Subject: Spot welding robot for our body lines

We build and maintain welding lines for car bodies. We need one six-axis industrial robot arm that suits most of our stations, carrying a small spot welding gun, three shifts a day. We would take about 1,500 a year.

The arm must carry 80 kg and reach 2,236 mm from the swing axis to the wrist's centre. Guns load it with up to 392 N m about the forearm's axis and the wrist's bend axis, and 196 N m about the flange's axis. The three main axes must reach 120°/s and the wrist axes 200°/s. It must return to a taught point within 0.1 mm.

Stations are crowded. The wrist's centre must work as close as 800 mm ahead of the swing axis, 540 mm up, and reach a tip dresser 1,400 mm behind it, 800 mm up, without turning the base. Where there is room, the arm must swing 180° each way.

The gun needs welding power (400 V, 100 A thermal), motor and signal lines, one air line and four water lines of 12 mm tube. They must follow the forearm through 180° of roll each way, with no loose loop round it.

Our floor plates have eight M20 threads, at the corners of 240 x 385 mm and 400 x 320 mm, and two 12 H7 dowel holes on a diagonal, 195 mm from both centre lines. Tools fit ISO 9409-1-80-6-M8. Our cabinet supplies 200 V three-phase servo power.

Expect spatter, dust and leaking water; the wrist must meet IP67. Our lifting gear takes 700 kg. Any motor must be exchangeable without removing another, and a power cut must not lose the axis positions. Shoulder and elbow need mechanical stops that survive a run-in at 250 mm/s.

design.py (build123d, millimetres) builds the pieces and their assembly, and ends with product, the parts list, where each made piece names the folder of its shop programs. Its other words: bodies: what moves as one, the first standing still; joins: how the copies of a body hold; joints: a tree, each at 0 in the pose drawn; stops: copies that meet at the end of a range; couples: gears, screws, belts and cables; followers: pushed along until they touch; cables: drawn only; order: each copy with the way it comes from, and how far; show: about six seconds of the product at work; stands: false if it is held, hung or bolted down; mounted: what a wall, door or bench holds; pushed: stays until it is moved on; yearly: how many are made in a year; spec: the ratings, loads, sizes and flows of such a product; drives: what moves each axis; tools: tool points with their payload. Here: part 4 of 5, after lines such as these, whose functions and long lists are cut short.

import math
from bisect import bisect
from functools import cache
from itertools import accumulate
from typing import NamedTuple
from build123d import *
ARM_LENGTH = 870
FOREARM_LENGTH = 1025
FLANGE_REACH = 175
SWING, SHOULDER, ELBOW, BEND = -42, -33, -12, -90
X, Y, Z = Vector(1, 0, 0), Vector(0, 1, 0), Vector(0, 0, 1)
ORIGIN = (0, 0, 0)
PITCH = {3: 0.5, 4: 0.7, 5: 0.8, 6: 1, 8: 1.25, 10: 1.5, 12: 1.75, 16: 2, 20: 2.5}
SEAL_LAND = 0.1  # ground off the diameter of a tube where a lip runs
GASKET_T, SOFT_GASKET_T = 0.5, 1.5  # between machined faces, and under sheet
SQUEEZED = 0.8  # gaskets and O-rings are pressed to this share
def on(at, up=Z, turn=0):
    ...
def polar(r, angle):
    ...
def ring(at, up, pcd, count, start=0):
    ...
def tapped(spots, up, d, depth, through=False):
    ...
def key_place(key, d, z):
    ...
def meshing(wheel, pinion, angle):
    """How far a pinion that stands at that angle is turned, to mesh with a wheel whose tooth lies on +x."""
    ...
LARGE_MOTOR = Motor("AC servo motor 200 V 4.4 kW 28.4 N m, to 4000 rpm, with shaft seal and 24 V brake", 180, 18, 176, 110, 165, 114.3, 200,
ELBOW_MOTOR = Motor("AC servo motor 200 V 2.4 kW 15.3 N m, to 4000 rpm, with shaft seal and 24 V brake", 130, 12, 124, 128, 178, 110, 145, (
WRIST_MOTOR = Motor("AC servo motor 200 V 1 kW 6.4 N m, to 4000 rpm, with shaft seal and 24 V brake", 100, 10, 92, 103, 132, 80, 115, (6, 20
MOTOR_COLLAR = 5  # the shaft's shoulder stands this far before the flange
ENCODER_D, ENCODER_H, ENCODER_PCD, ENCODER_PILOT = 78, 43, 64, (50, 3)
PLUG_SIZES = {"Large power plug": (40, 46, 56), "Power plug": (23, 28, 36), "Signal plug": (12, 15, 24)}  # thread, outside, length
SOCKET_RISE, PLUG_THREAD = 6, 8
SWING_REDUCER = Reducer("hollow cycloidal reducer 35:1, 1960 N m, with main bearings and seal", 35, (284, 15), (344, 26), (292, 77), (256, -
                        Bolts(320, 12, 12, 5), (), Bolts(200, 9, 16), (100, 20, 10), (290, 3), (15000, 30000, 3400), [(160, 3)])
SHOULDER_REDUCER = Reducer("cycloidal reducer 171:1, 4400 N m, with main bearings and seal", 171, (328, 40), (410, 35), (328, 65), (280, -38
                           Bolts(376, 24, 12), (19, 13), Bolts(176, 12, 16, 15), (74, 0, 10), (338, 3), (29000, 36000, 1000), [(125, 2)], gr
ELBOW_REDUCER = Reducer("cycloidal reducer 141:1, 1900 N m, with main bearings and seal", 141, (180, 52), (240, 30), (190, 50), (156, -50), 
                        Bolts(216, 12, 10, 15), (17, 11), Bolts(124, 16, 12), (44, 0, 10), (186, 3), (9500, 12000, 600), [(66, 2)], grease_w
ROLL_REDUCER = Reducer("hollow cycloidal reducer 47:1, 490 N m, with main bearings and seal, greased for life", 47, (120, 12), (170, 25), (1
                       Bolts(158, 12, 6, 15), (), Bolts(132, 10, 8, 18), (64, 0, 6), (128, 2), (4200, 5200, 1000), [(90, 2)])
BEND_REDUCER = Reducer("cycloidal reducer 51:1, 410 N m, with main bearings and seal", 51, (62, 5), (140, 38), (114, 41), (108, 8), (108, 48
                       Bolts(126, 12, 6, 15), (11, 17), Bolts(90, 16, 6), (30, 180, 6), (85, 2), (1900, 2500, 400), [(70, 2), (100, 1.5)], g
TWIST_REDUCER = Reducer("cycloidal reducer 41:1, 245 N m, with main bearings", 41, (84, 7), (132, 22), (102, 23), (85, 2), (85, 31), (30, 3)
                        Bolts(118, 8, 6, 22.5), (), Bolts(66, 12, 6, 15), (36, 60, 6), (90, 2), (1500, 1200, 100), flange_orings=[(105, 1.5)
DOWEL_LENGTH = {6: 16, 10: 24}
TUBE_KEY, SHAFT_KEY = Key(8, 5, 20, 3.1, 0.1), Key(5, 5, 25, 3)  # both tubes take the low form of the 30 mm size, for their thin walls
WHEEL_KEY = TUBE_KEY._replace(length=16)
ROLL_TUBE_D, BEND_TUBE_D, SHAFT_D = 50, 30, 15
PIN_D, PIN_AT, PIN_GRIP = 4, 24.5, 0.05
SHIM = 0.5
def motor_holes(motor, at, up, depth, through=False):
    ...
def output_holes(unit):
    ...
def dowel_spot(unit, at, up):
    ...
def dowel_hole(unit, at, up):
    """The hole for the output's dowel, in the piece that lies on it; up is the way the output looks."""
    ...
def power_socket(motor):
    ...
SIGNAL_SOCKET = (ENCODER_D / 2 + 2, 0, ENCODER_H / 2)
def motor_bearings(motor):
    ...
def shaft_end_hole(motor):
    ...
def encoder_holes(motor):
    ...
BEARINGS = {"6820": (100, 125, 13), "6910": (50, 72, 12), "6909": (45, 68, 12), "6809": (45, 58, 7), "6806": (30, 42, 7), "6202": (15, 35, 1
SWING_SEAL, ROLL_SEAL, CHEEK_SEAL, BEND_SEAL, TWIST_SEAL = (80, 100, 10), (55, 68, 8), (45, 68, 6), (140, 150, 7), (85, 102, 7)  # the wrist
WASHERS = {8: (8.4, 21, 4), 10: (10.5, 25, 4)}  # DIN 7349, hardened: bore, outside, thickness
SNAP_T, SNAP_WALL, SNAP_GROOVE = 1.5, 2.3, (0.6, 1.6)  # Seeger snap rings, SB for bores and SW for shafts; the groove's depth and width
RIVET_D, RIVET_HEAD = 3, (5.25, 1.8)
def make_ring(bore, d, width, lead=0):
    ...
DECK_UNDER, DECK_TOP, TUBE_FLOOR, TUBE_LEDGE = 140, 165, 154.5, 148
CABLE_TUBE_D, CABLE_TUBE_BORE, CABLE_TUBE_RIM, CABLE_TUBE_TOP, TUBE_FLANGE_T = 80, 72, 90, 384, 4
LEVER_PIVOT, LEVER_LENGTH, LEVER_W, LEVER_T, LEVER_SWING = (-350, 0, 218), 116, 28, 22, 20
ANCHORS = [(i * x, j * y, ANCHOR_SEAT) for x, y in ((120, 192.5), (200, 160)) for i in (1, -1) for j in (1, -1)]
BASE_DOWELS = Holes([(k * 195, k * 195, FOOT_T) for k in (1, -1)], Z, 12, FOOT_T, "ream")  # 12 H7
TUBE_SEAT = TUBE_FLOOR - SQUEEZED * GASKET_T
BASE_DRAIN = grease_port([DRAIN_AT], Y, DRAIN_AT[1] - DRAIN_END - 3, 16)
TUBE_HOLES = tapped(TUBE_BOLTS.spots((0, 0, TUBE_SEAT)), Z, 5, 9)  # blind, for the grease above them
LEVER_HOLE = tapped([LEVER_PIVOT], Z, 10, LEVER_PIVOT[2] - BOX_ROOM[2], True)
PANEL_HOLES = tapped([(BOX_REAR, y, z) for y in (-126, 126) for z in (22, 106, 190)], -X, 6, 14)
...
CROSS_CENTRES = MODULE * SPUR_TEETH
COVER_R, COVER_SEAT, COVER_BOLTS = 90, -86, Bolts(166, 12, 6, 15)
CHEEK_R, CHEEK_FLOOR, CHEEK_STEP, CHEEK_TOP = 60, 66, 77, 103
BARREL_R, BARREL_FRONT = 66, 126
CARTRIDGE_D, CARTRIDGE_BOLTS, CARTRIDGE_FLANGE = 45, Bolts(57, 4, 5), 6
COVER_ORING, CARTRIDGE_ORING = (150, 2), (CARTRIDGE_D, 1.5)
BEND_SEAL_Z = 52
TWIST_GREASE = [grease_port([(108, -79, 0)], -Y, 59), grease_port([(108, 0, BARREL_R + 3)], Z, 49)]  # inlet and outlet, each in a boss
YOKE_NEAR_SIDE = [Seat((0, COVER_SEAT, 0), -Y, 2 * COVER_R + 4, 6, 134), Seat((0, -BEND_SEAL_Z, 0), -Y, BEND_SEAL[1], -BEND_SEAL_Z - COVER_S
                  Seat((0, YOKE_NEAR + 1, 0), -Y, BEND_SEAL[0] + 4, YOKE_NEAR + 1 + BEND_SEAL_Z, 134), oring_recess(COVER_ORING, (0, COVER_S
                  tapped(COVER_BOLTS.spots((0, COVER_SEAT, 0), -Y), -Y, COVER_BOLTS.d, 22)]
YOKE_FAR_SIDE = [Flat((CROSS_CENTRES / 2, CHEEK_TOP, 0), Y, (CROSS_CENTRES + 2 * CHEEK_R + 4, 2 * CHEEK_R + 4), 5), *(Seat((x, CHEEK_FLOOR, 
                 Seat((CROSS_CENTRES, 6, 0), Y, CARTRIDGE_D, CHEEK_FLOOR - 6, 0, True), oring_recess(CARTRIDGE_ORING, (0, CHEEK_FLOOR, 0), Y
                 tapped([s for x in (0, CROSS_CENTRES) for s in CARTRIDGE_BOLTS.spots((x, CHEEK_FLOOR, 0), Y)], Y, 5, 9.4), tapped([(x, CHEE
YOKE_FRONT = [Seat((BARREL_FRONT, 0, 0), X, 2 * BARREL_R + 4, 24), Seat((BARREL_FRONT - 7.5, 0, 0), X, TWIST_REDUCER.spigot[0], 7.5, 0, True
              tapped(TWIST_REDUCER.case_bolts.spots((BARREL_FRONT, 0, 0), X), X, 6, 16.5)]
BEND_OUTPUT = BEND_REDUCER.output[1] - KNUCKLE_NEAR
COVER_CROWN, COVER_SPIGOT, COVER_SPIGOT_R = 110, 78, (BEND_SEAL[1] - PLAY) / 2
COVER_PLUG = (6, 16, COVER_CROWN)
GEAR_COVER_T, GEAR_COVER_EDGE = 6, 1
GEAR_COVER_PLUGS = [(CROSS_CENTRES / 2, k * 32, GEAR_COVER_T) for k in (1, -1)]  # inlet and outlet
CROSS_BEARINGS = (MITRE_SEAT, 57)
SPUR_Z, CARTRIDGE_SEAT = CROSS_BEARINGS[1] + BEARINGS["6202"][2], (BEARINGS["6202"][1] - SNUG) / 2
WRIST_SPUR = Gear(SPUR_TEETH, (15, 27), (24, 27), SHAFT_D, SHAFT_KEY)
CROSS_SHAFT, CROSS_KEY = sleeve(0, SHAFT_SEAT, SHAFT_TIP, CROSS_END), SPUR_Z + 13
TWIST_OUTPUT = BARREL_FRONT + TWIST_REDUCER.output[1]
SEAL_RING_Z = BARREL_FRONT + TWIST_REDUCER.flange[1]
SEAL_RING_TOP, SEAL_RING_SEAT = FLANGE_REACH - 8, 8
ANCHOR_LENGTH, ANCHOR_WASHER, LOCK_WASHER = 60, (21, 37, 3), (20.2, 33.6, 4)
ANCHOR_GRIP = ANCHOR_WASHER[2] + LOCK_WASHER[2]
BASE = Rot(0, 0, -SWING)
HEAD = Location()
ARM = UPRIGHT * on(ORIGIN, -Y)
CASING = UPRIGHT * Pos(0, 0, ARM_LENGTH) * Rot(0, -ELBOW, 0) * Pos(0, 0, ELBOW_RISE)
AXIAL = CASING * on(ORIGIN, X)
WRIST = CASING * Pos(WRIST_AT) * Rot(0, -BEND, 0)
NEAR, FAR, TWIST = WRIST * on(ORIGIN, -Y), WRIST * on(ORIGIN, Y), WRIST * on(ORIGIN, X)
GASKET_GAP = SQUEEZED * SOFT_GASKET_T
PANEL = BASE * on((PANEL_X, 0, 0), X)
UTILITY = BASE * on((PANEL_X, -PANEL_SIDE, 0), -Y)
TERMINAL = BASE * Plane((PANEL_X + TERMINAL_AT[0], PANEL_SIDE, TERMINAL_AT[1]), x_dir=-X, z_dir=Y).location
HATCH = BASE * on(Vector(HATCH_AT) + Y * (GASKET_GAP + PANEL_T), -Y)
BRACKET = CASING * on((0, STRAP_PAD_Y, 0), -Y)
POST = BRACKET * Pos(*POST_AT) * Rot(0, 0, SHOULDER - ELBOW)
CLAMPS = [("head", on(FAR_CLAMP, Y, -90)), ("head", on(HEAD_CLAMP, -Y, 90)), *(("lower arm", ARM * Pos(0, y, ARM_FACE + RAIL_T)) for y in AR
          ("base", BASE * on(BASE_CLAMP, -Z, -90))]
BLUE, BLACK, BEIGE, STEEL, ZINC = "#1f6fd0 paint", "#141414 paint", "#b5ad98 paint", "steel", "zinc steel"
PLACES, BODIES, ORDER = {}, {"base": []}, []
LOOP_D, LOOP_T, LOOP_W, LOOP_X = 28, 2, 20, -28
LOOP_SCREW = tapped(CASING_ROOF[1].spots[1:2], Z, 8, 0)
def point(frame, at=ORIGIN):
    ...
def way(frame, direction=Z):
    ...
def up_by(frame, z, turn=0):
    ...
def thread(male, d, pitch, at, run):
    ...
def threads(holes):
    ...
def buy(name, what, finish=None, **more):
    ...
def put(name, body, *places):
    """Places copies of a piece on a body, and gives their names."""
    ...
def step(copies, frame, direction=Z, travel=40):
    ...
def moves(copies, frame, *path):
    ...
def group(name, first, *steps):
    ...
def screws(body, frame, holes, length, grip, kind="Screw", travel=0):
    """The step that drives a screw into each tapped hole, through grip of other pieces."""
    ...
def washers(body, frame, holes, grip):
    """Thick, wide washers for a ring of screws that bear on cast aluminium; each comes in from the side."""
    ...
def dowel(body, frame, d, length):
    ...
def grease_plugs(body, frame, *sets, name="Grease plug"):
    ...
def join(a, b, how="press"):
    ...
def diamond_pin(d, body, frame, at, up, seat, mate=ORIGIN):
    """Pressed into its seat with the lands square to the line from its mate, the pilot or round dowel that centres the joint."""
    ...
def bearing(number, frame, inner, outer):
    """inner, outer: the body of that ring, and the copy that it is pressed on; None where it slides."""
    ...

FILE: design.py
def lip_seal(size, body, frame, seat):
    text = "x".join(map(str, size))
    copies = put(buy(f"Lip seal {text}", f"rotary shaft seal {text}", "black rubber", material="rubber NBR"), body, frame)
    join(copies[0], seat)
    return copies


def oring(size, body, frame, side):
    """An O-ring in a face groove that lies on that side of z = 0."""
    text = "x".join(map(str, size))
    return put(buy(f"O-ring {text}", f"ORING {text}", "black rubber", material="rubber NBR"), body, up_by(frame, side * SQUEEZED * size[1] / 2))


def gasket(name, body, face, direction=Z, t=GASKET_T):
    return step(put(name, body, up_by(face, (SQUEEZED - 1) * t / 2)), face, direction, 20)


def snap_ring(bore, body, frame):
    return put(buy(f"Snap ring {bore}", f"circlip SB {bore} for a {bore} mm bore", "blackened steel", material="spring steel", flexible=True), body, frame)


def shaft_ring(shaft, body, frame):
    return put(buy(f"Shaft ring {shaft}", f"circlip SW {shaft} for a {shaft} mm shaft", "blackened steel", material="spring steel", flexible=True), body, frame)


def set_screw(body, frame, hole, shaft, length):
    """The tip bears on a shaft of that diameter."""
    return screws(body, frame, hole, length, shaft / 2 + length - Vector(hole.spots[0]).dot(hole.up), "Set screw")


def pressed_in(name, what, sheet, frame, holes, depth, side):
    """Clinch fasteners, which stand depth under the face of their holes and come from that side of it."""
    copies = put(buy(name, what, ZINC), "base", *(frame * on(Vector(spot) - holes.up * depth, -holes.up) for spot in holes.spots))
    for copy in copies:
        join(copy, sheet)
    return step(copies, frame, holes.up * side, 15)


def clinch_nuts(sheet, frame, *sets):
    return [pressed_in(f"Clinch nut M{holes.d}", f"CLINCH M{holes.d}", sheet, frame, holes, holes.depth, -1) for holes in sets]


def on_studs(sheet, frame, holes, name, place, grip):
    """Clinch studs, the part that goes over them, and their nuts."""
    nut = buy(f"Nylon nut M{holes.d}", f"ISO10511 M{holes.d}", ZINC)
    return [pressed_in(f"Stud M{holes.d}", f"STUD M{holes.d}x{STUD_LENGTH}", sheet, frame, holes, 0, 1), step(put(name, "base", place), frame, Z, 15),
            step(put(nut, "base", *(up_by(frame * Pos(spot), holes.depth + grip) for spot in holes.spots)), frame, Z, 15)]


def key(size, body, frame, d, z):
    text = f"{size.w}x{size.h}x{size.length}"
    return put(buy(f"Key {text}", f"DIN 6885 parallel key {text}", STEEL, material="steel"), body, frame * key_place(size, d, z))


SHIM_RINGS = {15: 21, 27: 31.8, 30: 35, 45: 49}  # bore: outside


def make_shim(d):
    return make_ring(d + 0.1, SHIM_RINGS[d], SHIM)


def shim(d, body, frame):
    return put(buy(f"Shim {d}", f"steel shim ring {d} x {SHIM}, chosen from a set in steps of 0.05", STEEL, material="spring steel"), body, frame)


END_WASHERS = {5: (22, 2), 6: (30, 4), 8: (46, 6)}


def end_screw(body, frame, d, length, kind="Screw"):
    """A thick washer and its screw, which hold a hub that ends at the frame's origin."""
    across, thick = END_WASHERS[d]
    washer = put(buy(f"End washer M{d}", f"hardened shaft end washer M{d}, {across} x {thick}, 300 HV", STEEL, material="steel"), body, frame)
    return [step(washer, frame, Z, 10), screws(body, frame, tapped([ORIGIN], Z, d, 0), length, thick, kind)]


def bulkhead(name, body, frame, d, sheet):
    """A threaded fitting through a sheet, and its nut behind."""
    nut = buy(f"Lock nut M{d}", f"lock nut M{d}x1.5", "nickel", material="brass", threads=[thread(False, d, 1.5, ORIGIN, Z * 5)])
    return [step(put(name, body, frame), frame, Z, 25), step(put(nut, body, up_by(frame, -sheet - 5, 30)), frame, -Z, 20)]


def reducer(name, unit, case, carrier, gear, finish=STEEL):
    """Case, carrier and input of one reducer, each as (body, place)."""
    more = {"case": {}, "carrier": {"threads": threads(output_holes(unit))}, "input": {"threads": threads(SLEEVE_HOLES)} if unit is SWING_REDUCER else {}}
    return [put(buy(f"{name} reducer {part}", unit.name, finish if part == "case" else STEEL, material="steel", grams=grams, **more[part]), *spot)[0]
            for part, grams, spot in zip(more, unit.grams, (case, carrier, gear))]


def output_orings(unit, body, frame):
    return [step(oring(size, body, up_by(frame, unit.output[1]), -1), frame) for size in unit.output_orings]


def output_face(name, unit, body, frame):
    """The pin and the O-rings of a reducer's output."""
    d = unit.dowel[2]
    floor = dowel_spot(unit, (0, 0, unit.output[1] - DOWEL_LENGTH[d] / 2), Z)
    return [diamond_pin(d, body, frame, floor, Z, f"{name} reducer carrier-1"), *output_orings(unit, body, frame)]


def pinned_on(name, place, unit, body, frame):
    """No anvil reaches a carrier whose case closes behind it, so the pin is pressed into the piece that goes on it, on the bench."""
    piece, hole = put(name, body, place), dowel_hole(unit, (0, 0, unit.output[1]), Z)
    return [group(name.lower(), piece, diamond_pin(hole.d, body, frame, hole.spots[0] + Z * hole.depth, -Z, piece[0])), step([f"@{name.lower()}"], place)]


DRIVES, PLUGS = {}, {}
ENCODER = "serial absolute encoder 5 V 20 bit, battery backed, with Oldham coupling"
PLUG_NAMES = {"Large power plug": "M40 motor and brake plug 630 V 70 A", "Power plug": "M23 motor and brake plug 630 V 30 A", "Signal plug": "M12 encoder plug, 8 poles"}


def bolted_input(copy, gear, body, frame):
    """An input gear goes on its motor's shaft on the bench, and into the reducer with the motor."""
    hole = gear.hole()
    return [step([copy], frame, Z, 90), screws(body, frame, tapped(hole.spots, Z, 8, 0), gear.screw, -hole.sink[1])]


def servo(axis, size, motor, body, frame, shaft_turn=0, pinion=None, encoder_turn=0, on_shaft=()):
    """Builds a motor aside with encoder and pinion (name, gear, screw length) or input gear, screws it on and plugs it in."""
    rotor, shaft = f"{axis} motor", up_by(frame, 0, shaft_turn)
    more = {"stator": [thread(True, PLUG_SIZES[motor.plug][0], 1, power_socket(motor), X * PLUG_THREAD)], "rotor": threads(shaft_end_hole(motor)), "brake": threads(encoder_holes(motor))}
    unit = [put(buy(f"{size} motor {part}", motor.name, STEEL if part == "rotor" else BLACK, material="steel", grams=grams, threads=more[part]), *spot)[0]
            for part, grams, spot in zip(more, motor.grams, ((body, frame), (rotor, shaft), (body, frame)))]
    DRIVES[axis] = unit[:2]
    unit += put(buy(f"{size} motor bearing", motor.name, STEEL, material="steel"), body, *(up_by(frame, z) for z in motor_bearings(motor)))
    back = frame * on((0, 0, -motor.brake), -Z, encoder_turn)
    encoder = [*put(buy("Encoder", ENCODER, BLACK, material="aluminium", grams=220, threads=[thread(True, PLUG_SIZES["Signal plug"][0], 1, SIGNAL_SOCKET, X * PLUG_THREAD)]), body, back),
               *put(buy("Encoder shaft", ENCODER, STEEL, material="steel", grams=40), rotor, shaft * on((0, 0, -motor.brake), -Z))]
    steps = [step(encoder, back), screws(body, frame, encoder_holes(motor), 45, ENCODER_H - 5, "Plated screw"), step(oring(motor.oring, body, frame, -1), frame, Z, 90), *on_shaft]
    PLUGS[axis], plugs = [body], []
    for name, at in ((motor.plug, frame * on(power_socket(motor), X)), ("Signal plug", back * on(SIGNAL_SOCKET, X))):
        what, sizes = PLUG_NAMES[name], PLUG_SIZES[name]
        plugs.append(step(put(buy(name, what, "nickel", material="zinc", grams=sizes[0] ** 2 // 10, threads=[thread(False, sizes[0], 1, ORIGIN, Z * (PLUG_THREAD + 1))]), body, at), at, Z, 15))
        PLUGS[axis].append(up_by(at, sizes[2]))
    if pinion:
        name, gear, length = pinion
        wheel = put(name, rotor, up_by(shaft, MOTOR_COLLAR))
        if gear is SWING_PINION:
            rings = bearing("6910", Pos(*SWING_MOTOR_AT[:2], PINION_BEARING_Z), (rotor, wheel[0]), (body, None))
            steps.append(group("swing pinion", wheel, step(rings, frame, -Z, 120)))
            wheel = ["@swing pinion"]
        steps += [step(wheel, frame, Z, 90), *end_screw(rotor, up_by(shaft, MOTOR_COLLAR + gear.hub[1]), shaft_end_hole(motor).d, length)]
    return [group(f"{axis} servo", unit, *steps), step([f"@{axis} servo"], frame, -Z, 100 if motor is WRIST_MOTOR else 200), screws(body, frame, motor_holes(motor, ORIGIN, -Z, 0), motor.screw[1], motor.flange, "Plated screw"), *plugs]


def clamp(number, length, lining="Harness cuff"):
    body, frame = CLAMPS[number]
    saddle, rubber, strap = put("Clamp saddle", body, frame), put(lining, body, frame * on((0, -CUFF_LENGTH / 2, SADDLE_RISE), Y, 90)), put("Clamp strap", body, up_by(frame, SADDLE_H))
    join(rubber[0], strap[0], "clamp")
    return [step(saddle, frame, Z, 20), moves(rubber, frame, Z * 10, Y * 70) if body == "base" else step(rubber, frame), step(strap, frame, Z, 50),
            screws(body, frame, CLAMP_THREADS, length, SADDLE_H + STRAP_T - BRACKET_T, "Plated screw")]


def buffer(body, frame):
    what = f"stop buffer {BUFFER_LENGTH} x {BUFFER_W} x {BUFFER_T}, polyurethane 95 Shore A bonded to a steel plate"
    unit = [*put(buy("Buffer plate", what, ZINC, material="steel"), body, frame), *put(buy("Buffer pad", what, "black rubber", material="rubber PU"), body, frame)]
    join(*unit, "glue")  # bonded by the buffer's maker
    return [step(unit, frame, Z, 20), screws(body, frame, buffer_holes(ORIGIN, Z), 16, BUFFER_PLATE_T, "Plated screw", BUFFER_T + 16)]


# ---------------------------------------------------------------- assembly, from the base outward
def fit_base_and_head():
    under = on((0, 0, HEAD_SEAT), -Z)
    lever = BASE * Pos(LEVER_PIVOT)
    return [{"put": put("Base", "base", BASE)}, *grease_plugs("base", BASE, BASE_DRAIN, name="Drain plug"),
            step(put("Cable tube", "base", BASE), BASE, Z, 80), {**gasket("Tube gasket", "base", up_by(BASE, TUBE_SEAT)), "travel": 240},
            step(put("Tube flange", "base", up_by(BASE, TUBE_FLOOR)), BASE, Z, 240),
            screws("base", BASE, TUBE_HOLES, 12, TUBE_FLANGE_T + SQUEEZED * GASKET_T, "Button screw"),
            step(put("Stop lever", "stop lever", lever), BASE), step(put("Lever bush", "base", lever), BASE), screws("base", BASE, LEVER_HOLE, 45, LEVER_BUSH[-1][1], "Plated screw"),
            group("swing reducer", reducer("Swing", SWING_REDUCER, ("head", under), ("base", BASE * under), ("centre gear", HEAD), BLUE),
                  step(put("Centre gear", "centre gear", up_by(HEAD, CENTRE_GEAR_Z)), HEAD, Z, 60), screws("centre gear", HEAD, SLEEVE_HOLES, 30, CENTRE_GEAR_T),
                  step(bearing("6820", up_by(HEAD, CENTRE_BEARING_Z), ("centre gear", "Swing reducer input-1"), ("head", "Turning head-1")), HEAD),
                  step(oring(SWING_REDUCER.oring, "head", under, 1), HEAD, Z, 100), *output_face("Swing", SWING_REDUCER, "base", BASE * under)),
            group("head", put("Turning head", "head", HEAD), step(lip_seal(SWING_SEAL, "head", up_by(HEAD, SWING_SEAL_Z), "Turning head-1"), HEAD, -Z, 140),
                  step(["@swing reducer"], HEAD, -Z, 130), screws("head", HEAD, HEAD_UNDERSIDE[-1], 45, SWING_REDUCER.flange[1])),
            step(["@head"], HEAD, Z, 260), screws("base", BASE * under, output_holes(SWING_REDUCER), 50, DECK_TOP - DECK_UNDER), *clamp(5, 50, "Base cuff"),
            moves(put("Tube collar", "base", up_by(HEAD, CABLE_TUBE_TOP - COLLAR_H)), HEAD, Z * 25, Y * -220),
            set_screw("base", up_by(HEAD, CABLE_TUBE_TOP - COLLAR_H), COLLAR_HOLE, CABLE_TUBE_D - SEAL_LAND, 8),
            *grease_plugs("head", HEAD, *HEAD_GREASE),
            *servo("swing", "Large", LARGE_MOTOR, "head", on(SWING_MOTOR_AT, -Z, -90), 90 - meshing(CENTRE_TEETH, SWING_TEETH, SWING_MOTOR_ANGLE), ("Swing pinion", SWING_PINION, 110))]


def fit_shoulder():
    case, output = on(SHOULDER_CASE_AT, -Y), up_by(ARM, -SHOULDER_CASE_Y)
    caps = put(buy("Core cap", "rubber-clad steel cap 100 x 10", "black rubber", material="rubber NBR", grams=70), "lower arm", *(ARM * Pos(0, y, ARM_INNER) for y in ARM_WINDOWS))
    for copy in caps:
        join(copy, "Lower arm-1")
    *unit, gear = reducer("Shoulder", SHOULDER_REDUCER, ("head", case), ("lower arm", output), ("shoulder motor", case), BLUE)
    return [group("shoulder reducer", unit, step(oring(SHOULDER_REDUCER.oring, "head", case, 1), case, -Z, 80), *output_face("Shoulder", SHOULDER_REDUCER, "lower arm", output)),
            step(["@shoulder reducer"], case, Z, 260), screws("head", HEAD, SHOULDER_CASE_HOLES, 45, SHOULDER_REDUCER.flange[1] - SHOULDER_REDUCER.sink[1], "Painted screw"),
            *servo("shoulder", "Large", LARGE_MOTOR, "head", on(SHOULDER_MOTOR_AT, -Y, 180), 180, on_shaft=bolted_input(gear, SHOULDER_INPUT, "shoulder motor", case)),
            group("lower arm", put("Lower arm", "lower arm", ARM), *(s for seat in DOG_SEATS for s in buffer("lower arm", ARM * on(seat.at, seat.up)))),
            step(["@lower arm"], ARM, Z, 150), screws("lower arm", output, output_holes(SHOULDER_REDUCER), 65, HUB_FLOOR - ARM_SHOULDER_Z), step(caps, ARM, -Z, 20),
            *grease_plugs("lower arm", ARM, *ARM_GREASE)]


def fit_elbow():
    case, output = CASING * on(ELBOW_CASE_AT, -Y), ARM * Pos(0, ARM_LENGTH, -ELBOW_CASE_Y)
    *unit, gear = reducer("Elbow", ELBOW_REDUCER, ("casing", case), ("lower arm", output), ("elbow motor", case), BLUE)
    return [group("elbow reducer", unit, step(oring(ELBOW_REDUCER.oring, "casing", case, 1), case, -Z, 100), *output_face("Elbow", ELBOW_REDUCER, "lower arm", output)),
            group("casing", put("Elbow casing", "casing", CASING), *grease_plugs("casing", CASING, *CASING_GREASE), step(["@elbow reducer"], case, Z, 160),
                  screws("casing", CASING, CASING_NEAR[2], 50, ELBOW_REDUCER.flange[1] - ELBOW_REDUCER.sink[1], "Painted screw")),
            step(["@casing"], ARM, -Z, 60), screws("lower arm", output, output_holes(ELBOW_REDUCER), 40, HUB_FLOOR - ARM_ELBOW_Z),
            *servo("elbow", "Elbow", ELBOW_MOTOR, "casing", CASING * on(ELBOW_MOTOR_AT, -Y), on_shaft=bolted_input(gear, ELBOW_INPUT, "elbow motor", case))]


def loop_guide(body, name, travel):
    """A guide with its flight slides onto its seat; one of its screws holds the bundle's clip."""
    (z, along), out = GUIDE_AT[body], Vector(polar(1, WRAP_START))
    frame = AXIAL * Plane((0, 0, z), x_dir=-out, z_dir=along).location
    guide, strip = put("Loop guide", body, frame), put(name, body, up_by(frame, FLIGHT_Z, 180 + along.Z * FLIGHT_START))
    join(strip[0], guide[0], "weld")
    clip = buy("Loop clip", f"DIN 3016 rubber-lined clip 44 x {WRAP_CLIP_W}, pressed oval", ZINC, material="steel", grams=30)
    (before, under_clip, after), grip = guide_taps(body), GUIDE_FACE - GUIDE_SEAT_R
    return [group(f"{body} guide", guide, step(strip, frame, Z, 150)), step([f"@{body} guide"], frame, Z, travel), *(screws(body, AXIAL, hole, 16, grip, "Button screw") for hole in (before, after)),
            step(put(clip, body, AXIAL * Plane(out * GUIDE_FACE + Z * z, x_dir=along, z_dir=out).location), AXIAL, out), screws(body, AXIAL, under_clip, 16, grip + WRAP_CLIP_T, "Button screw")]


DRUM_LUG = AXIAL * on(Vector(*NECK_EARTH.spots) + NECK_EARTH.up * DRUM_T, NECK_EARTH.up, 180)


def fit_drum():
    """The drum slides over the forearm once the bundle lies in its lanes."""
    rivet = buy("Rivet", f"RIVET {RIVET_D}x{BAND_GRIP}", "blackened steel")
    on_band = [AXIAL * on((*polar(BAND_R + BAND_T, a), z), Vector(polar(1, a))) for a, z, _ in BAND_HOLES]
    lug = buy("Bond lug", "ring terminal M6 for a 16 mm2 earth wire", "nickel", material="copper")
    return [group("drum", put("Drum", "casing", AXIAL), step(put("Drum band", "casing", AXIAL), AXIAL, Z, 160), step(put("Drum liner", "casing", AXIAL), AXIAL, Z, 310),
                  *(step(put(rivet, "casing", spot), spot, Z, 15) for spot in on_band)),
            step(["@drum"], AXIAL, Z, 920), *(screws("casing", AXIAL, hole, 10, DRUM_T, "Button screw") for hole in NECK_RIM_HOLES),
            step(put(lug, "casing", DRUM_LUG), DRUM_LUG), screws("casing", AXIAL, NECK_EARTH, 16, DRUM_T + LUG_T, "Button screw")]


def fit_roll():
    case = up_by(AXIAL, NECK_FRONT)
    tube = put("Roll tube", "roll tube", AXIAL)
    grommet = buy("Grommet", f"rubber grommet for an 80 mm hole in a {NECK_FLANGE} mm wall, pressed oval", "black rubber", material="rubber NBR")
    return [group("neck", put("Neck", "casing", AXIAL), step(lip_seal(ROLL_SEAL, "casing", up_by(AXIAL, ROLL_SEAL_X), "Neck-1"), AXIAL, -Z),
                  step(bearing("6910", up_by(AXIAL, ROLL_BEARING_X), ("roll tube", tube[0]), ("casing", "Neck-1")), AXIAL, -Z),
                  step(snap_ring(BEARINGS["6910"][1], "casing", up_by(AXIAL, ROLL_BEARING_X - SNAP_T)), AXIAL, -Z), step(tube, AXIAL, Z, 370),
                  moves(key(TUBE_KEY, "roll tube", AXIAL, ROLL_TUBE_D, ROLL_KEYS[0]), AXIAL, X * 5, Z * -40), moves(key(TUBE_KEY, "roll tube", AXIAL, ROLL_TUBE_D, ROLL_KEYS[1]), AXIAL, X * 10, Z * 40),
                  step(put("Roll wheel", "roll tube", up_by(AXIAL, WHEEL_X["Roll"])), AXIAL, -Z), set_screw("roll tube", up_by(AXIAL, WHEEL_X["Roll"]), ROLL_WHEEL_HOLE, ROLL_TUBE_D, 6),
                  step(oring(NECK_ORING, "casing", up_by(AXIAL, CASING_FRONT), -1), AXIAL, -Z, 100), step(put(grommet, "casing", AXIAL), AXIAL, Y),
                  step(put("Entry plate", "casing", up_by(AXIAL, CASING_FRONT - ENTRY_T)), AXIAL, -Z, 90), screws("casing", AXIAL, NECK_HOLES[1], 20, ENTRY_T, "Plated screw")),
            step(["@neck"], AXIAL, Z, 110), *washers("casing", CASING, CASING_NOSE[-1], NECK_FLANGE),
            screws("casing", CASING, CASING_NOSE[-1], 45, NECK_FLANGE + WASHERS[10][2], travel=320), *loop_guide("casing", "Rear flight", 220),
            group("roll reducer", reducer("Roll", ROLL_REDUCER, ("casing", case), ("forearm", case), ("roll tube", case)),
                  step(oring(ROLL_REDUCER.oring, "casing", case, 1), case, -Z), *output_face("Roll", ROLL_REDUCER, "forearm", case)),
            step(["@roll reducer"], AXIAL), screws("casing", AXIAL, NECK_FRONT_HOLES, 45, ROLL_REDUCER.flange[1])]

def fit_forearm():
    mitre = CASING * Plane(WRIST_AT, x_dir=Y, z_dir=-X).location
    face, plate, output = up_by(AXIAL, FOREARM_FLANGE + RING_T), up_by(AXIAL, PLATE_X), up_by(AXIAL, NECK_FRONT)
    for name, hole in (("Bend mitre", BEND_MITRE_HOLE), ("Tube mitre", TUBE_MITRE_HOLE)):
        buy(name, f"hardened and lapped mitre gear, module 2, 28 teeth, bored and keyed to order ({name.lower()})", STEEL, material="steel", threads=threads(hole))
    buy("Twist mitre", "hardened and lapped mitre gear, module 2, 20 teeth, 9 wide", STEEL, material="steel")
    buy("Sealing cap", "rubber-clad sealing cap 62 x 7", "black rubber", material="rubber NBR", grams=25)
    buy("Steady bush", "sintered bronze bush 16 x 22 x 20", "bronze", material="sintered bronze")
    shaft, tube, gear = ("twist shaft", "Twist shaft-1"), ("bend tube", "Bend tube-1"), ("bend tube", "Tube mitre-1")
    for pair in (("Sealing cap-1", "Forearm-1"), ("Steady bush-1", tube[1]), ("Bend wheel-1", tube[1])):
        join(*pair)
    holes, grip, spots = output_holes(ROLL_REDUCER), FOREARM_FLANGE - FOREARM_REAR, ROLL_REDUCER.output_bolts.spots()
    bolts = screws("forearm", output, holes, 70, grip + WASHERS[8][2], "Painted screw")["put"]
    steps = [group("twist shaft", put("Twist shaft", shaft[0], AXIAL), step(bearing("6002", up_by(AXIAL, TWIST_STEPS[1]), shaft, gear), AXIAL), *pinned_mitre(*shaft, mitre)),
             group("bend tube", put("Bend tube", tube[0], AXIAL), step(put("Steady bush", tube[0], up_by(AXIAL, STEADY_AT)), AXIAL, Z, 60),
                   step(key(TUBE_KEY, tube[0], AXIAL, BEND_TUBE_D, BEND_KEYS[TUBE_KEY]), AXIAL, X, 10), step(put("Tube mitre", tube[0], mitre), AXIAL), set_screw(tube[0], mitre, TUBE_MITRE_HOLE, BEND_TUBE_D, 6),
                   step(shim(45, tube[0], up_by(mitre, MITRE_BEARING - SHIM)), AXIAL, -Z, 880),
                   step(snap_ring(BEARINGS["6809"][1], "forearm", up_by(AXIAL, FOREARM_LENGTH - MITRE_BEARING, 180)), AXIAL, -Z, 880),
                   step(bearing("6809", up_by(AXIAL, BEND_BEARING_X), gear, ("forearm", "Forearm-1")), AXIAL, -Z, 880), step(shaft_ring(45, tube[0], up_by(mitre, MITRE_RING)), AXIAL, -Z, 880),
                   step(shim(TUBE_MITRE.bore, tube[0], up_by(mitre, MITRE_RIB - SHIM)), AXIAL), step(["@twist shaft"], AXIAL, Z, 940)),
             group("forearm", put("Forearm", "forearm", CASING), *grease_plugs("forearm", CASING, KNUCKLE_GREASE), *loop_guide("forearm", "Front flight", 40), step(["@bend tube"], AXIAL, Z, 1020)),
             step(["@forearm"], AXIAL, Z, 480), *washers("forearm", output, holes, grip), *(moves([copy], AXIAL, Z * 73, spot * 2) for copy, spot in zip(bolts, spots)), *fit_drum(),
             group("end ring", put("End ring", "forearm", AXIAL),
                   *(s for name, angle in RING_FITTINGS for s in bulkhead(name, "forearm", up_by(face, 0, angle) * Pos(FITTING_R, 0), FITTINGS[name][0], RING_T))),
             step(["@end ring"], AXIAL, Z, 600), screws("forearm", AXIAL, tapped(RING_BOLTS.spots((0, 0, FOREARM_FLANGE)), Z, 5, 0), 12, RING_T, "Button screw"),
             # A drift through the forearm's open front backs each shaft while its rear bearing goes on.
             step(bearing("6806", up_by(AXIAL, BEND_TAIL_X), tube, ("roll tube", None)), AXIAL, -Z, 80), step(shim(BEND_TUBE_D, tube[0], up_by(AXIAL, BEND_TAIL_X - SHIM)), AXIAL, -Z, 80),
             moves(key(WHEEL_KEY, tube[0], AXIAL, BEND_TUBE_D, BEND_KEYS[WHEEL_KEY]), AXIAL, X * 5, Z * -80), step(put("Bend wheel", tube[0], up_by(AXIAL, WHEEL_X["Bend"])), AXIAL, -Z, 80),
             step(shaft_ring(BEND_TUBE_D, tube[0], up_by(AXIAL, BEND_RING_X - SNAP_T)), AXIAL, -Z, 60),
             step(shim(SHAFT_D, shaft[0], up_by(AXIAL, TWIST_STEPS[0] - SHIM)), AXIAL, -Z, 50), step(bearing("6202", up_by(AXIAL, TWIST_TAIL_X), shaft, (tube[0], None)), AXIAL, -Z, 50),
             moves(key(SHAFT_KEY, shaft[0], AXIAL, SHAFT_D, TWIST_KEY), AXIAL, X * 5, Z * -40), step(put("Twist wheel", shaft[0], up_by(AXIAL, WHEEL_X["Twist"])), AXIAL, -Z),
             *end_screw(shaft[0], AXIAL * on((0, 0, WHEEL_X["Twist"]), -Z), 5, 12), step(put("Sealing cap", "forearm", up_by(AXIAL, CAP_SEAT)), AXIAL)]
    centring, clocking = (Vector(x, y, CASING_REAR + DOWEL_LENGTH[6] / 2) for x, y in PLATE_DOWELS)
    steps.append(dowel("casing", AXIAL * on(centring, -Z), 6, DOWEL_LENGTH[6]))
    join(steps[-1]["put"][0], "Elbow casing-1")
    steps += [diamond_pin(6, "casing", AXIAL, clocking, -Z, "Elbow casing-1", PLATE_DOWELS[0]),
              gasket("Plate gasket", "casing", up_by(plate, PLATE_T), -Z), step(put("Motor plate", "casing", plate), AXIAL, -Z, 20),
              screws("casing", CASING, CASING_BACK[1], 25, CASING_REAR - PLATE_X - 9), *buffer("casing", plate * on(*PLATE_BUFFER))]
    for name, socket, encoder_turn, length in (("Twist", 0, 0, 20), ("Bend", 90, 180, 35), ("Roll", 0, 0, 50)):
        steps += servo(name.lower(), "Wrist", WRIST_MOTOR, "casing", plate * Pos(*MOTOR_SPOTS[name]) * Rot(0, 0, socket),
                       meshing(WHEEL_TEETH[name], PINION_TEETH[name], MOTOR_ANGLES[name]) - socket, (f"{name} pinion", PINIONS[name], length), encoder_turn)
    x, top, _ = FOREARM_PADS[1]
    return [*steps, step(put("Tie bracket", "forearm", CASING * on((x, 0, top + CLIP_T), -Z)), CASING), screws("forearm", CASING, FOREARM_ROOF[-1], 12, CLIP_T, "Plated screw")]


def pinned_mitre(body, shaft, frame):
    """Mitre gear and cross pin on a shaft's end."""
    gear, pin = put("Twist mitre", body, frame), put(buy("Cross pin", "ISO 8748 heavy coiled spring pin 4 x 22", STEEL, material="spring steel"), body, frame * on((-11, 0, PIN_AT), X))
    for seat in (gear[0], shaft):
        join(pin[0], seat)
    return [step(gear, frame, -Z), step(pin, frame, X, 27)]


def mitre_shim(body, frame, mitre):
    return step(shim(mitre.bore, body, up_by(frame, mitre.hub[1])), frame, -Z)


def cross_drive(body, x, turned):
    """A cross shaft in its cartridge, with the mitre gear inside and the spur gear in the cheek."""
    seat = FAR * Pos(x, 0)
    frame = up_by(seat, 0, turned)
    shaft, cartridge = put("Cross shaft", body, frame), put("Cartridge", "wrist", seat)
    rings = [bearing("6202", up_by(seat, z), (body, shaft[0]), ("wrist", cartridge[0])) for z in CROSS_BEARINGS]
    return [group(body, shaft, mitre_shim(body, frame, TWIST_MITRE), *pinned_mitre(body, shaft[0], frame), step(rings[0], FAR, Z, 70), step(put("Bearing spacer", body, frame), FAR, Z, 70), step(rings[1], FAR)),
            group(f"{body} cartridge", cartridge, step([f"@{body}"], FAR, -Z, 70)), step([f"@{body} cartridge"], FAR, Z, 100),
            screws("wrist", seat, tapped(CARTRIDGE_BOLTS.spots((0, 0, CHEEK_FLOOR)), Z, 5, 0), 14, CARTRIDGE_FLANGE),
            moves(key(SHAFT_KEY, body, frame, SHAFT_D, CROSS_KEY), frame, X * 4, Z * 40), step(put("Wrist spur", body, up_by(frame, SPUR_Z)), FAR),
            *end_screw(body, up_by(frame, SPUR_Z + WRIST_SPUR.hub[1]), 5, 12)]


def fit_wrist():
    knuckle = CASING * on(WRIST_AT, -Y)
    case, output = up_by(knuckle, -KNUCKLE_NEAR), up_by(NEAR, -KNUCKLE_NEAR)
    mitre = up_by(knuckle, 0, 180 / BEND_MITRE.teeth)
    rear_turn = BEND + 180 + 180 / TWIST_MITRE.teeth
    front_turn = 180 + 180 / SPUR_TEETH - rear_turn
    last, front = up_by(TWIST, CROSS_CENTRES, 180 / TWIST_MITRE.teeth - front_turn), up_by(TWIST, BARREL_FRONT)
    cover = up_by(FAR, CHEEK_TOP + SQUEEZED * GASKET_T)
    plug = buy("Hex plug", "hexagon head plug M10 x 8, sealant-coated", ZINC, material="steel", threads=[thread(True, 10, PITCH[10], ORIGIN, Z * -8)])
    return [step(bearing("6909", up_by(FAR, KNUCKLE_FAR - 18), ("wrist", None), ("forearm", "Forearm-1")), FAR),
            step(lip_seal(CHEEK_SEAL, "forearm", up_by(FAR, KNUCKLE_FAR - CHEEK_SEAL[2]), "Forearm-1"), FAR),
            step(put("Tilting housing", "wrist", WRIST), CASING, X, 200),
            group("bend reducer", reducer("Bend", BEND_REDUCER, ("forearm", case), ("wrist", output), ("bend input", up_by(mitre, -KNUCKLE_NEAR))),
                  step(oring(BEND_REDUCER.oring, "forearm", case, 1), NEAR, -Z), mitre_shim("bend input", mitre, BEND_MITRE),
                  moves(key(TUBE_KEY, "bend input", mitre, BEND_TUBE_D, BEND_MITRE_KEY), mitre, X * 4, Z * -30), step(put("Bend mitre", "bend input", mitre), NEAR, -Z),
                  set_screw("bend input", mitre, BEND_MITRE_HOLE, BEND_TUBE_D, 6), *output_orings(BEND_REDUCER, "wrist", output)),
            step(["@bend reducer"], NEAR, Z, 90), screws("forearm", CASING, KNUCKLE_NEAR_SIDE[-1], 35, BEND_REDUCER.flange[1] - BEND_REDUCER.sink[1]),
            step(lip_seal(BEND_SEAL, "wrist", up_by(NEAR, BEND_SEAL_Z), "Tilting housing-1"), NEAR, Z, 60), step(oring(COVER_ORING, "wrist", up_by(NEAR, -COVER_SEAT), -1), NEAR),
            *pinned_on("Bend cover", NEAR, BEND_REDUCER, "wrist", output), step(oring(CARTRIDGE_ORING, "wrist", up_by(FAR, CHEEK_FLOOR), -1), FAR), *cross_drive("rear cross shaft", 0, rear_turn),
            screws("wrist", output, output_holes(BEND_REDUCER), 20, COVER_CROWN - BEND_OUTPUT - 7, "Painted screw"), screws("wrist", WRIST, YOKE_NEAR_SIDE[-1], 25, 5.5, "Painted screw"),
            step(put(plug, "wrist", NEAR * Pos(COVER_PLUG)), NEAR), *grease_plugs("wrist", WRIST, *TWIST_GREASE), *cross_drive("front cross shaft", CROSS_CENTRES, front_turn),
            gasket("Gasket", "wrist", up_by(FAR, CHEEK_TOP)), step(put("Gear cover", "wrist", cover), FAR),
            screws("wrist", WRIST, YOKE_FAR_SIDE[-1], 16, GEAR_COVER_T + SQUEEZED * GASKET_T, "Painted screw"), step(put(plug, "wrist", *(cover * Pos(spot) for spot in GEAR_COVER_PLUGS)), FAR),
            group("twist reducer", reducer("Twist", TWIST_REDUCER, ("wrist", front), ("flange", front), ("twist input", up_by(last, BARREL_FRONT - CROSS_CENTRES)), BLUE),
                  step(oring(TWIST_REDUCER.oring, "wrist", front, 1), TWIST, -Z), mitre_shim("twist input", last, TWIST_MITRE),
                  *pinned_mitre("twist input", "Twist reducer input-1", last)),
            step(["@twist reducer"], TWIST, Z, 60), step(oring(*TWIST_REDUCER.flange_orings, "wrist", up_by(TWIST, SEAL_RING_Z), -1), TWIST),
            step(put("Seal ring", "wrist", TWIST), TWIST), screws("wrist", WRIST, YOKE_FRONT[-1], 45, TWIST_REDUCER.flange[1] + SEAL_RING_SEAT, "Painted screw"),
            step(lip_seal(TWIST_SEAL, "wrist", up_by(front, TWIST_REDUCER.body[1]), "Seal ring-1"), TWIST),
            *pinned_on("Tool flange", TWIST, TWIST_REDUCER, "flange", front), screws("flange", front, output_holes(TWIST_REDUCER), 20, FLANGE_REACH - TWIST_OUTPUT - 7)]


def fit_dress():
    face = up_by(ARM, ARM_FACE)
    on_face = lambda spots: tapped([(x, y, 0) for x, y in spots], Z, 6, 0)
    for plate in ("Clamp bar-1", "Elbow bracket-1"):
        join(plate, "Clamp post-1", "weld")
    join("Rub sleeve-1", "Guide spacer-1")
    steps = []
    for number, holes in enumerate((FAR_PAD_HOLES, CLAMP_PAD_HOLES)):
        frame = CLAMPS[number][1]
        steps += [step(put("Head bracket", "head", up_by(frame, -BRACKET_T)), frame), screws("head", HEAD, holes, 20, BRACKET_T, "Plated screw"), *clamp(number, 45)]
    return [*steps,
            step(put("Hub cover", "lower arm", face), ARM), step(put("Shoulder rub plate", "lower arm", up_by(face, HUB_COVER_T)), ARM), screws("lower arm", face, on_face(SHOULDER_RUB_SCREWS), 25, HUB_COVER_T + RUB_T, "Sunk screw"),
            screws("lower arm", face, on_face(COVER_RUB_SCREWS), 20, HUB_COVER_T + RUB_T, "Sunk screw"),
            step(put("Guide spacer", "lower arm", *(face * Pos(x, y, HUB_COVER_T) for x, y in GUIDE_POSTS)), ARM),
            step(put("Rub sleeve", "lower arm", face * Pos(*GUIDE_POSTS[0], HUB_COVER_T + RUB_T)), ARM, Z, 90), step(put("Shoulder guide", "lower arm", up_by(face, HUB_COVER_T + SPACER_H)), ARM),
            *(screws("lower arm", face, on_face(posts), length, HUB_COVER_T + SPACER_H + GUIDE_T) for posts, length in ((ARM_POSTS, 100), (COVER_POSTS, 90))),
            step(put("Elbow rub plate", "lower arm", face), ARM), screws("lower arm", face, on_face(ELBOW_RUB_SCREWS), 20, RUB_T, "Sunk screw"),
            step(put("Arm rail", "lower arm", face), ARM), screws("lower arm", face, on_face(RAIL_SCREWS), 12, RAIL_T, "Plated screw"), *clamp(2, 55), *clamp(3, 55),
            group("clamp post", put("Clamp post", "casing", POST), step(put("Clamp bar", "casing", up_by(POST, POST_TOP)), ARM), step(put("Elbow bracket", "casing", BRACKET), ARM, -Z)),
            step(["@clamp post"], ARM), screws("casing", CASING, CASING_NEAR[-1], 20, BRACKET_T, "Button screw"), *clamp(4, 45),
            step(put("Harness support", "casing", CASING * on((0, 0, ACCESSORY_Z + SUPPORT_T), -Z)), CASING, Z, 60),
            screws("casing", CASING, tapped([s for s in CASING_ROOF[1].spots if s[1] < 0], Z, 8, 0), 16, SUPPORT_T, "Button screw"),
            step(put(buy("Cable clip", f"DIN 3016 rubber-lined clip {LOOP_D} x {LOOP_W}", ZINC, material="steel", grams=20), "casing", CASING * Pos(*LOOP_SCREW.spots)), CASING),
            screws("casing", CASING, LOOP_SCREW, 12, LOOP_T, "Button screw")]


def outside_panel(x, y):
    return PANEL * Pos(x, y) * Rot(0, 180, 0)


COUPLINGS = [UTILITY * on((UTILITY_REAR - 2 * UTILITY_T, UTILITY_LOW + u, 2 * UTILITY_T + v), -X) for u, v in UTILITY_UNIONS]
GLANDS = [TERMINAL * on((TERMINAL_HALF + 2 * TERMINAL_T, u, v), X) for u, v in GLAND_SPOTS]
BOARD = up_by(HATCH, BOARD_RISE, 90)
TERMINAL_ENDS = [up_by(TERMINAL, 0, turned) * on((0, TERMINAL_SIDE, 0), -Y) for turned in (0, 180)]
LID = TERMINAL * on((0, 0, TERMINAL_TOP + GASKET_GAP + TERMINAL_T), -Z)
BLOCK = TERMINAL * Pos(BLOCK_X, 0, TERMINAL_T)
PANEL_LUG = up_by(PANEL * Pos(*PANEL_EARTH.spots), PANEL_T, 250)
TERMINAL_LUG, LID_LUG = (up_by(frame * Pos(*TERMINAL_EARTH.spots), TERMINAL_T, 180) for frame in (TERMINAL, LID))

def fit_panel():
    plate, case = "Connector plate-1", "Terminal box-1"
    lug = buy("Earth lug", "ring terminal M6 for a 4 mm2 earth wire", "nickel", material="copper")
    block = buy("Terminal block", "barrier terminal block, 6 poles, 600 V 30 A", "black plastic", material="PA6", grams=60)
    hans = {"Connector": "heavy-duty modular connector, size 16 B, 500 V, 9 poles of 40 A and 24 of 10 A, with latched hood", "Signal": "heavy-duty connector, size 16 B, 72 signal poles, with latched hood"}
    pairs = [[buy(f"{name} housing", han, "grey paint", material="aluminium", grams=300), buy(f"{name} hood", han, "#8d8c86 paint", material="aluminium", grams=450)] for name, han in hans.items()]
    ends = put("Terminal end", "base", *TERMINAL_ENDS)
    for copy in ends:
        join(copy, case, "weld")
    through = lambda d, length: [thread(True, d, 1.5, ORIGIN, Z * -length)]
    coupling = buy("Coupling", "bulkhead quick coupling for 12 mm tube", "brass", material="brass", threads=through(COUPLING_D, 12))
    gland, cap = buy("Gland", "cable gland M25, with inserts for 8 to 18 mm", "nickel", material="brass", grams=70, threads=through(GLAND_D, 10)), buy("Spare socket", "capped socket M25", "#2f6b2a plastic", material="PA6", grams=40, threads=through(GLAND_D, 10))
    return [group("panel", put("Connector plate", "base", PANEL), *clinch_nuts(plate, PANEL, HAN_HOLES, *WING_HOLES), *on_studs(plate, PANEL, PANEL_EARTH, lug, PANEL_LUG, LUG_T),
                  *(s for shell, (d, x, y) in SOCKETS.items() for s in bulkhead(f"Socket {shell}", "base", outside_panel(x, y), d, PANEL_T)),
                  *(s for spot in UNION_SPOTS for s in bulkhead("Union", "base", outside_panel(*spot) * Rot(0, 0, 30), UNION_D, PANEL_T))),
            gasket("Panel gasket", "base", up_by(PANEL, PANEL_T), -Z, SOFT_GASKET_T), step(["@panel"], PANEL, -Z, 100), screws("base", BASE, PANEL_HOLES, 16, PANEL_T + GASKET_GAP, "Plated screw"),
            *(step([put(part, "base", outside_panel(*spot))[0] for part in pair], PANEL, -Z) for pair, spot in zip(pairs, HAN_SPOTS)), screws("base", PANEL, HAN_HOLES, 10, 4, "Plated screw"),
            group("battery cover", put("Battery cover", "base", HATCH), pressed_in("Standoff", f"STANDOFF M3x{BOARD_RISE}", "Battery cover-1", HATCH, STANDOFF_HOLES, 0, 1),
                  step(put("Battery board", "base", BOARD), HATCH), screws("base", BOARD, tapped([(x, y, 0) for x, y in BOARD_HOLES], Z, 3, 0), 6, BOARD_T, "Plated screw")),
            gasket("Battery gasket", "base", up_by(HATCH, PANEL_T), -Z, SOFT_GASKET_T), step(["@battery cover"], HATCH, -Z, 100), screws("base", BASE, HATCH_HOLES, 12, PANEL_T + GASKET_GAP, "Button screw"),
            group("utility bracket", put("Utility bracket", "base", UTILITY), *(s for frame in COUPLINGS for s in bulkhead(coupling, "base", frame, COUPLING_D, UTILITY_T))),
            step(["@utility bracket"], UTILITY), screws("base", PANEL, WING_HOLES[0], 10, UTILITY_T, "Button screw"),
            group("terminal box", put("Terminal box", "base", TERMINAL), *(step([copy], TERMINAL, Z, 70) for copy in ends),
                  *(moves(s["put"], frame, Y * -10, Z * 30, Y * 40) for copy, frame in zip(ends, TERMINAL_ENDS) for s in clinch_nuts(copy, frame, END_HOLES)),
                  *on_studs(case, TERMINAL, BLOCK_HOLES, block, BLOCK, BLOCK_EAR), *on_studs(case, TERMINAL, TERMINAL_EARTH, lug, TERMINAL_LUG, LUG_T),
                  *(s for name, frame in zip((gland, cap), GLANDS) for s in bulkhead(name, "base", frame, GLAND_D, TERMINAL_T))),
            step(["@terminal box"], TERMINAL), screws("base", PANEL, WING_HOLES[1], 10, TERMINAL_T, "Button screw"),
            group("terminal lid", put("Terminal lid", "base", LID), *on_studs("Terminal lid-1", LID, TERMINAL_EARTH, lug, LID_LUG, LUG_T)),
            gasket("Lid gasket", "base", up_by(TERMINAL, TERMINAL_TOP), Z, SOFT_GASKET_T), step(["@terminal lid"], TERMINAL),
            screws("base", TERMINAL, tapped([(x, y, TERMINAL_TOP) for x, y in LID_SCREWS], Z, 4, 0), 12, GASKET_GAP + TERMINAL_T, "Button screw")]


def fit_to_floor():
    """Last of all: the swing reducer's screws are driven from under the base."""
    steps = [dowel("base", BASE * Pos(x, y, -14), 12, 50) for x, y, _ in BASE_DOWELS.spots]
    for pin in steps:
        join(pin["put"][0], "Base-1")
    lock = buy("Lock washer", "DIN 127 B lock washer M20, pressed flat", ZINC, material="spring steel")
    washer = buy("Anchor washer", "ISO7089 M20", ZINC)
    for side in (1, -1):
        spots, out = [spot for spot in ANCHORS if spot[1] * side > 0], Y * side * 150
        steps += [moves(put(name, "base", *(up_by(BASE * Pos(spot), z) for spot in spots)), BASE, Z * 20, out) for name, z in ((washer, 0), (lock, ANCHOR_WASHER[2]))]
        steps.append(moves(screws("base", BASE, tapped(spots, Z, 20, 0), ANCHOR_LENGTH, ANCHOR_GRIP)["put"], BASE, Z * (ANCHOR_LENGTH + 5), out))
    return steps


for shell, (size, _, _) in SOCKETS.items():
    buy(f"Socket {shell}", f"MIL-DTL-5015 jam-nut receptacle with plug, shell {shell}", "#77796c paint", material="aluminium", grams=4 * size, threads=[thread(True, size, 1.5, ORIGIN, Z * -18)])
buy("Union", "push-in bulkhead union for 12 mm tube", "brass", material="brass", threads=[thread(True, UNION_D, 1.5, ORIGIN, Z * -20)])
buy("Welding socket", "insulated single-pole bulkhead socket M22, 600 V 150 A, for 25 mm2", "black plastic", material="PA6", grams=45, threads=[thread(True, UNION_D, 1.5, ORIGIN, Z * -20)])
buy("Earth post", "bare bulkhead earth post M22, with an M8 stud, for 25 mm2", "brass", material="brass", threads=[thread(True, UNION_D, 1.5, ORIGIN, Z * -12)])
for stage in (fit_base_and_head, fit_shoulder, fit_elbow, fit_roll, fit_forearm, fit_wrist, fit_dress, fit_panel, fit_to_floor):
    ORDER += stage()


# ---------------------------------------------------------------- cables
CLOTH, GREEN_YELLOW = "#8f8c86 cloth", "#9ab52a plastic"


def stops(body, frame, *spots):
    """Points of a cable's way; six numbers give a point and its direction."""
    return [(body, Vector(point(frame, s[:3])), Vector(way(frame, s[3:])).normalized() if len(s) > 3 else None) for s in spots]


def aimed(path):
    ahead = lambda k: ((path[min(k + 1, len(path) - 1)][1] - path[k][1]), (path[k][1] - path[max(k - 1, 0)][1]))
    return [(body, at, direction or sum((v.normalized() for v in ahead(k) if v.length), Vector()).normalized()) for k, (body, at, direction) in enumerate(path)]


def cable(d, finish, path):
    return {"d": d, "finish": finish, "through": [[body, [round(v, 2) for v in at], [round(v, 4) for v in direction]] for body, at, direction in aimed(path)]}


def strand(path, *places):
    """One cable's way in a bundle: its place (u, v) beside the middle at each point; the last holds for the rest."""
    out, side = [], None
    for k, (body, at, direction) in enumerate(aimed(path)):
        u, v = places[min(k, len(places) - 1)]
        side = side or Plane(ORIGIN, z_dir=direction).x_dir
        side = (side - direction * side.dot(direction)).normalized()
        out.append((body, at + side * u + direction.cross(side) * v, direction))
    return out


def cuff_end(number, end):
    """The harness runs against y in the head's clamps, and with y in the others."""
    body, frame = CLAMPS[number]
    sense = -1 if body == "head" else 1
    return stops(body, frame, (0, sense * end * (CUFF_LENGTH / 2 + 1), SADDLE_RISE, 0, sense, 0))


@cache
def sleeves():
    """From the cable tube to the drum, clamp by clamp. The harness crosses shoulder and elbow over their axes, each with 30 mm of slack at its worst angle."""
    out, service_loop = -HARNESS_Y, 65  # the loop bows away from the elbow
    return [aimed(path) for path in (
        stops("head", HEAD, (0, 0, 392, 0, 0, 1), (4, 2, 470), (24, 36, 545), (58, 112, 560), (96, 176, 505), (100, 201, 420)) + cuff_end(0, -1),
        cuff_end(0, 1) + stops("head", HEAD, (-150, 192, 372), (-236, 125, 376), (-272, -10, 378), (-254, -155, 360), (-170, -240, 344)) + cuff_end(1, -1),
        cuff_end(1, 1) + stops("head", HEAD, (120, -out, 336), (210, -out, 346), (264, -out, 406)) + stops("lower arm", ARM, (-62, -30, out), (-29, 75, out)) + cuff_end(2, -1),
        cuff_end(2, 1) + stops("lower arm", ARM, (-7, 380, out + 1), (-2, 510, out - 2)) + cuff_end(3, -1),
        cuff_end(3, 1) + stops("lower arm", ARM, (0, ARM_LENGTH, out + service_loop)) + cuff_end(4, -1),
        cuff_end(4, 1) + stops("casing", CASING, (76, -217, 102, 0.3, 0.8, 0.5), (102, -120, 156), (136, -45, 168), (188, 0, 158, 1, 0.2, -0.2)))]


def riser():
    """From the base's clamp up through the cable tube, where the harness twists with the swing."""
    return cuff_end(5, 1) + stops("base", BASE, (0, 0, TUBE_LEDGE, 0, 0, 1))


def in_harness(line, last, count):
    """A line from the base's clamp through the sleeves, to so many points into the last of them."""
    early = cuff_end(5, -1) + riser()
    return strand(sum(sleeves()[:last], early) + sleeves()[last][:count], *[line.below] * (len(early) + 3), line.above or line.below)


def behind_panel(x, y, z):
    return stops("base", PANEL, (x, y, z, 0, 0, 1))


class Lead(NamedTuple):
    """A line's diameter, and its place in the bundle: in the base, and on the arm, where four lines have left."""
    d: float
    below: tuple
    above: tuple = ()


# Air and water, equipment signals, gun encoder, gun motor, thermal switch, and two poles and earth for welding
WELDING_LINES = [Lead(12, (0, 23.5), (-4.5, 20.5)), Lead(12, (-17.5, 15.5), (-15, 14)), Lead(12, (-23, 5), (-20.5, 3)), Lead(12, (-22.5, -7), (-19, -9)), Lead(12, (-13.5, -16.5), (-11, -18)),
                 Lead(8, (4, 13.5), (7, 9.5)), Lead(7, (-0.5, -2.5), (-11, 3)), Lead(8, (-8, -8), (-5, -6.5)), Lead(5, (0.5, 7.5), (1.5, 4.5)),
                 Lead(12, (23.5, -1), (21, 0.5)), Lead(12, (20.5, 11), (17, 12)), Lead(12, (12, 20), (7.5, 19.5))]
MOTOR_LINES = {"swing": (Lead(16, (-9.5, 4.5)), Lead(5, (-22, -15.5))), "shoulder": (Lead(16, (10, 2.5)), Lead(5, (-8, -23))),
               "elbow": (Lead(14, (3.5, -12), (6, -6)), Lead(5, (13, -9), (11, 2))), "twist": (Lead(11, (0, -24), (0, -21.5)), Lead(5, (-7, 18.5), (-6.5, 7.5))),
               "roll": (Lead(11, (13, -20), (10.5, -18.5)), Lead(5, (-3, 13.5), (-3, 11.5))), "bend": (Lead(11, (20.5, -12), (18.5, -11)), Lead(5, (-5, -17), (-2.5, -13.5)))}
# The welding lines' places in the neck's notch, and in the drum's bundle (toward the outside of its loop, radially)
NOTCH_PLACES = [(-12.5, 121), (4.5, 121.5), (-3.5, 112.5), (12.5, 112.5), (26, 113.5), (16, 122), (51, 112), (41, 116), (35, 113), (-45, 113), (-33.5, 116.5), (-22, 113.5)]
WRAP_PLACES = [(5, 0), (-0.5, 11.5), (-1, -11.5), (-7, 1.5), (-13, -9), (-10.5, 12.5), (-16.5, 0.5), (-17, 8), (-20, -4.5), (17.5, -0.5), (11.5, 10), (11, -10.5)]
WRAP_CLIPS = [z + along.Z * WRAP_CLIP_FOOT for z, along in GUIDE_AT.values()]
WRAP_SLOPE = math.degrees(math.atan(WRAP_PITCH / (2 * math.pi * WRAP_R)))


def in_drum(body, place, angle, x, heading, run=0):
    """A line's point beside the bundle's middle, which lies run beyond that angle; heading 0 goes round the axis, 90 forward."""
    (u, v), (round_, forward) = place, polar(1, heading)
    return stops(body, up_by(AXIAL, x - u * round_, angle + math.degrees((run + u * forward) / WRAP_R)), (WRAP_R + v, 0, 0, 0, round_, forward))


def rolling_loop(place):
    """From the neck's clip along the fixed leg, round the loop, and along the moving leg through the forearm's clip."""
    (rear, front), rise = WRAP_CLIPS, WRAP_PITCH / 360
    wraps, loop = [WRAP_LEG * k / 4 for k in range(1, 5)], (front - rear) / 2 - rise * WRAP_LEG
    return sum([*(in_drum("casing", place, WRAP_START, rear, 0, k * WRAP_CLIP_W / 2) for k in (-1, 1)),
                *(in_drum("casing", place, WRAP_START + a, rear + rise * a, WRAP_SLOPE) for a in wraps),
                in_drum("forearm", place, WRAP_START + WRAP_LEG, (rear + front) / 2, 90, loop - polar(loop, WRAP_SLOPE)[1]),
                *(in_drum("forearm", place, WRAP_START + a, front - rise * a, 180 - WRAP_SLOPE) for a in reversed(wraps)),
                *(in_drum("forearm", place, WRAP_START, front, 180, k * WRAP_CLIP_W / 2) for k in (1, -1))], [])


def to_fitting(place, name, angle):
    """Beyond the forearm's clip a line follows the flight's front, and bends out to its fitting."""
    path = []
    for a in reversed(range(WRAP_START - angle - 30, 15, -45)):
        path += in_drum("forearm", place, WRAP_START - a, WRAP_CLIPS[1] + WRAP_PITCH * a / 360 - 2, 180 - WRAP_SLOPE)
    return path + in_drum("forearm", (0, FITTING_R - WRAP_R), angle, FOREARM_FLANGE + RING_T - FITTINGS[name][1], 90)


def into_drum(x, y):
    """A line fans out of the sleeve toward its place in the grommet."""
    return stops("casing", AXIAL, (0.8 * x - 10, y + 38, CASING_FRONT - 52, 0.6, -0.7, 1), (x, y, CASING_FRONT + 2 * GROMMET_T, 0, 0, 1))


def welding_lines():
    starts = [*((x, y, FITTINGS["Union"][1] + 1) for x, y in UNION_SPOTS), *((*SOCKETS[shell][1:], 18) for shell in ("24", "20", "18", "14S")), *ring((*SOCKETS["36"][1:], 18), Z, 28, 3, 90)]
    lines = []
    for line, start, notch, place, (name, angle) in zip(WELDING_LINES, starts, NOTCH_PLACES, WRAP_PLACES, RING_FITTINGS):
        finish = {"Union": "#6cc3d5 plastic", "Earth post": GREEN_YELLOW}.get(name, "black rubber")
        lines.append(cable(line.d, finish, behind_panel(*start) + in_harness(line, 5, 3) + into_drum(*notch) + rolling_loop(place) + to_fitting(place, name, angle)))
    return lines


def drum_bond():
    """From the drum's lug back through the entry plate, to a crimped tap on the earth core."""
    body, at, direction = into_drum(*NOTCH_PLACES[-1])[0]
    return cable(BOND_D, GREEN_YELLOW, stops("casing", DRUM_LUG, lug_barrel(BOND_D)) + stops("casing", AXIAL, (62, 127, 212), (42, 141, 192)) + [(body, at, -direction)])


CLIP_PLACES = {"elbow": ((7, 0), (-11.5, 0)), "twist": ((-4.5, 6.5), (4, 10.5)), "roll": ((-4.5, -6.5), (4, -10.5))}
MOTOR_TAILS = {"swing": ([(6, 174, 564), (-75, 250, 544)], [(-40, 120, 600), (-100, 150, 630)]),
               "shoulder": ([], [(130, 180, 550), (220, 222, 540)]),
               "bend": ([(60, -140, 160), (5, -85, 160)], [(60, -110, 150), (-20, -28, 82), (-108, -24, 42), (-130, -52, -10), (-140, -68, -70), (-112, -70, -84)]),
               "elbow": ([(104, 126, 105), (142, 126, -60), (146, 120, -186)], [(100, 128, 108), (96, 160, -40), (95, 198, -190)]),
               "twist": ([(84, 124, 112), (50, 165, 33), (-2, 182, -23)], [(76, 120, 116), (35, 142, 40), (-55, 150, 4), (-94, 148, -32)]),
               "roll": ([(70, 122, 128), (8, 158, 78)], [(60, 112, 136), (-30, 126, 104), (-90, 122, 70)])}


def motor_lines():
    """A power and a signal cable to each motor; each leaves the sleeve on the link that carries its motor."""
    (x, y, z), = LOOP_SCREW.spots
    clip = stops("casing", CASING, *((x + LOOP_X, y + k * LOOP_W / 2, z + LOOP_D / 2 + LOOP_T, 0, 1, 0) for k in (-1, 1)))
    cables = []
    for k, (axis, pair) in enumerate(MOTOR_LINES.items()):
        body, *plugs = PLUGS[axis]
        for n, (line, (u, v), tail, plug) in enumerate(zip(pair, HAN_SPOTS, MOTOR_TAILS[axis], plugs)):
            held = strand(clip, CLIP_PLACES[axis][n]) if axis in CLIP_PLACES else []
            cables.append(cable(line.d, "black rubber", behind_panel(u + 7 * (-1) ** k, v + 13 * k - 30, 14) + in_harness(line, 0 if body == "head" else 5, 2 if axis == "bend" else 3) + held
                                + stops(body, HEAD if body == "head" else CASING, *tail) + stops(body, plug, (0, 0, 0, 0, 0, -1))))
    return cables
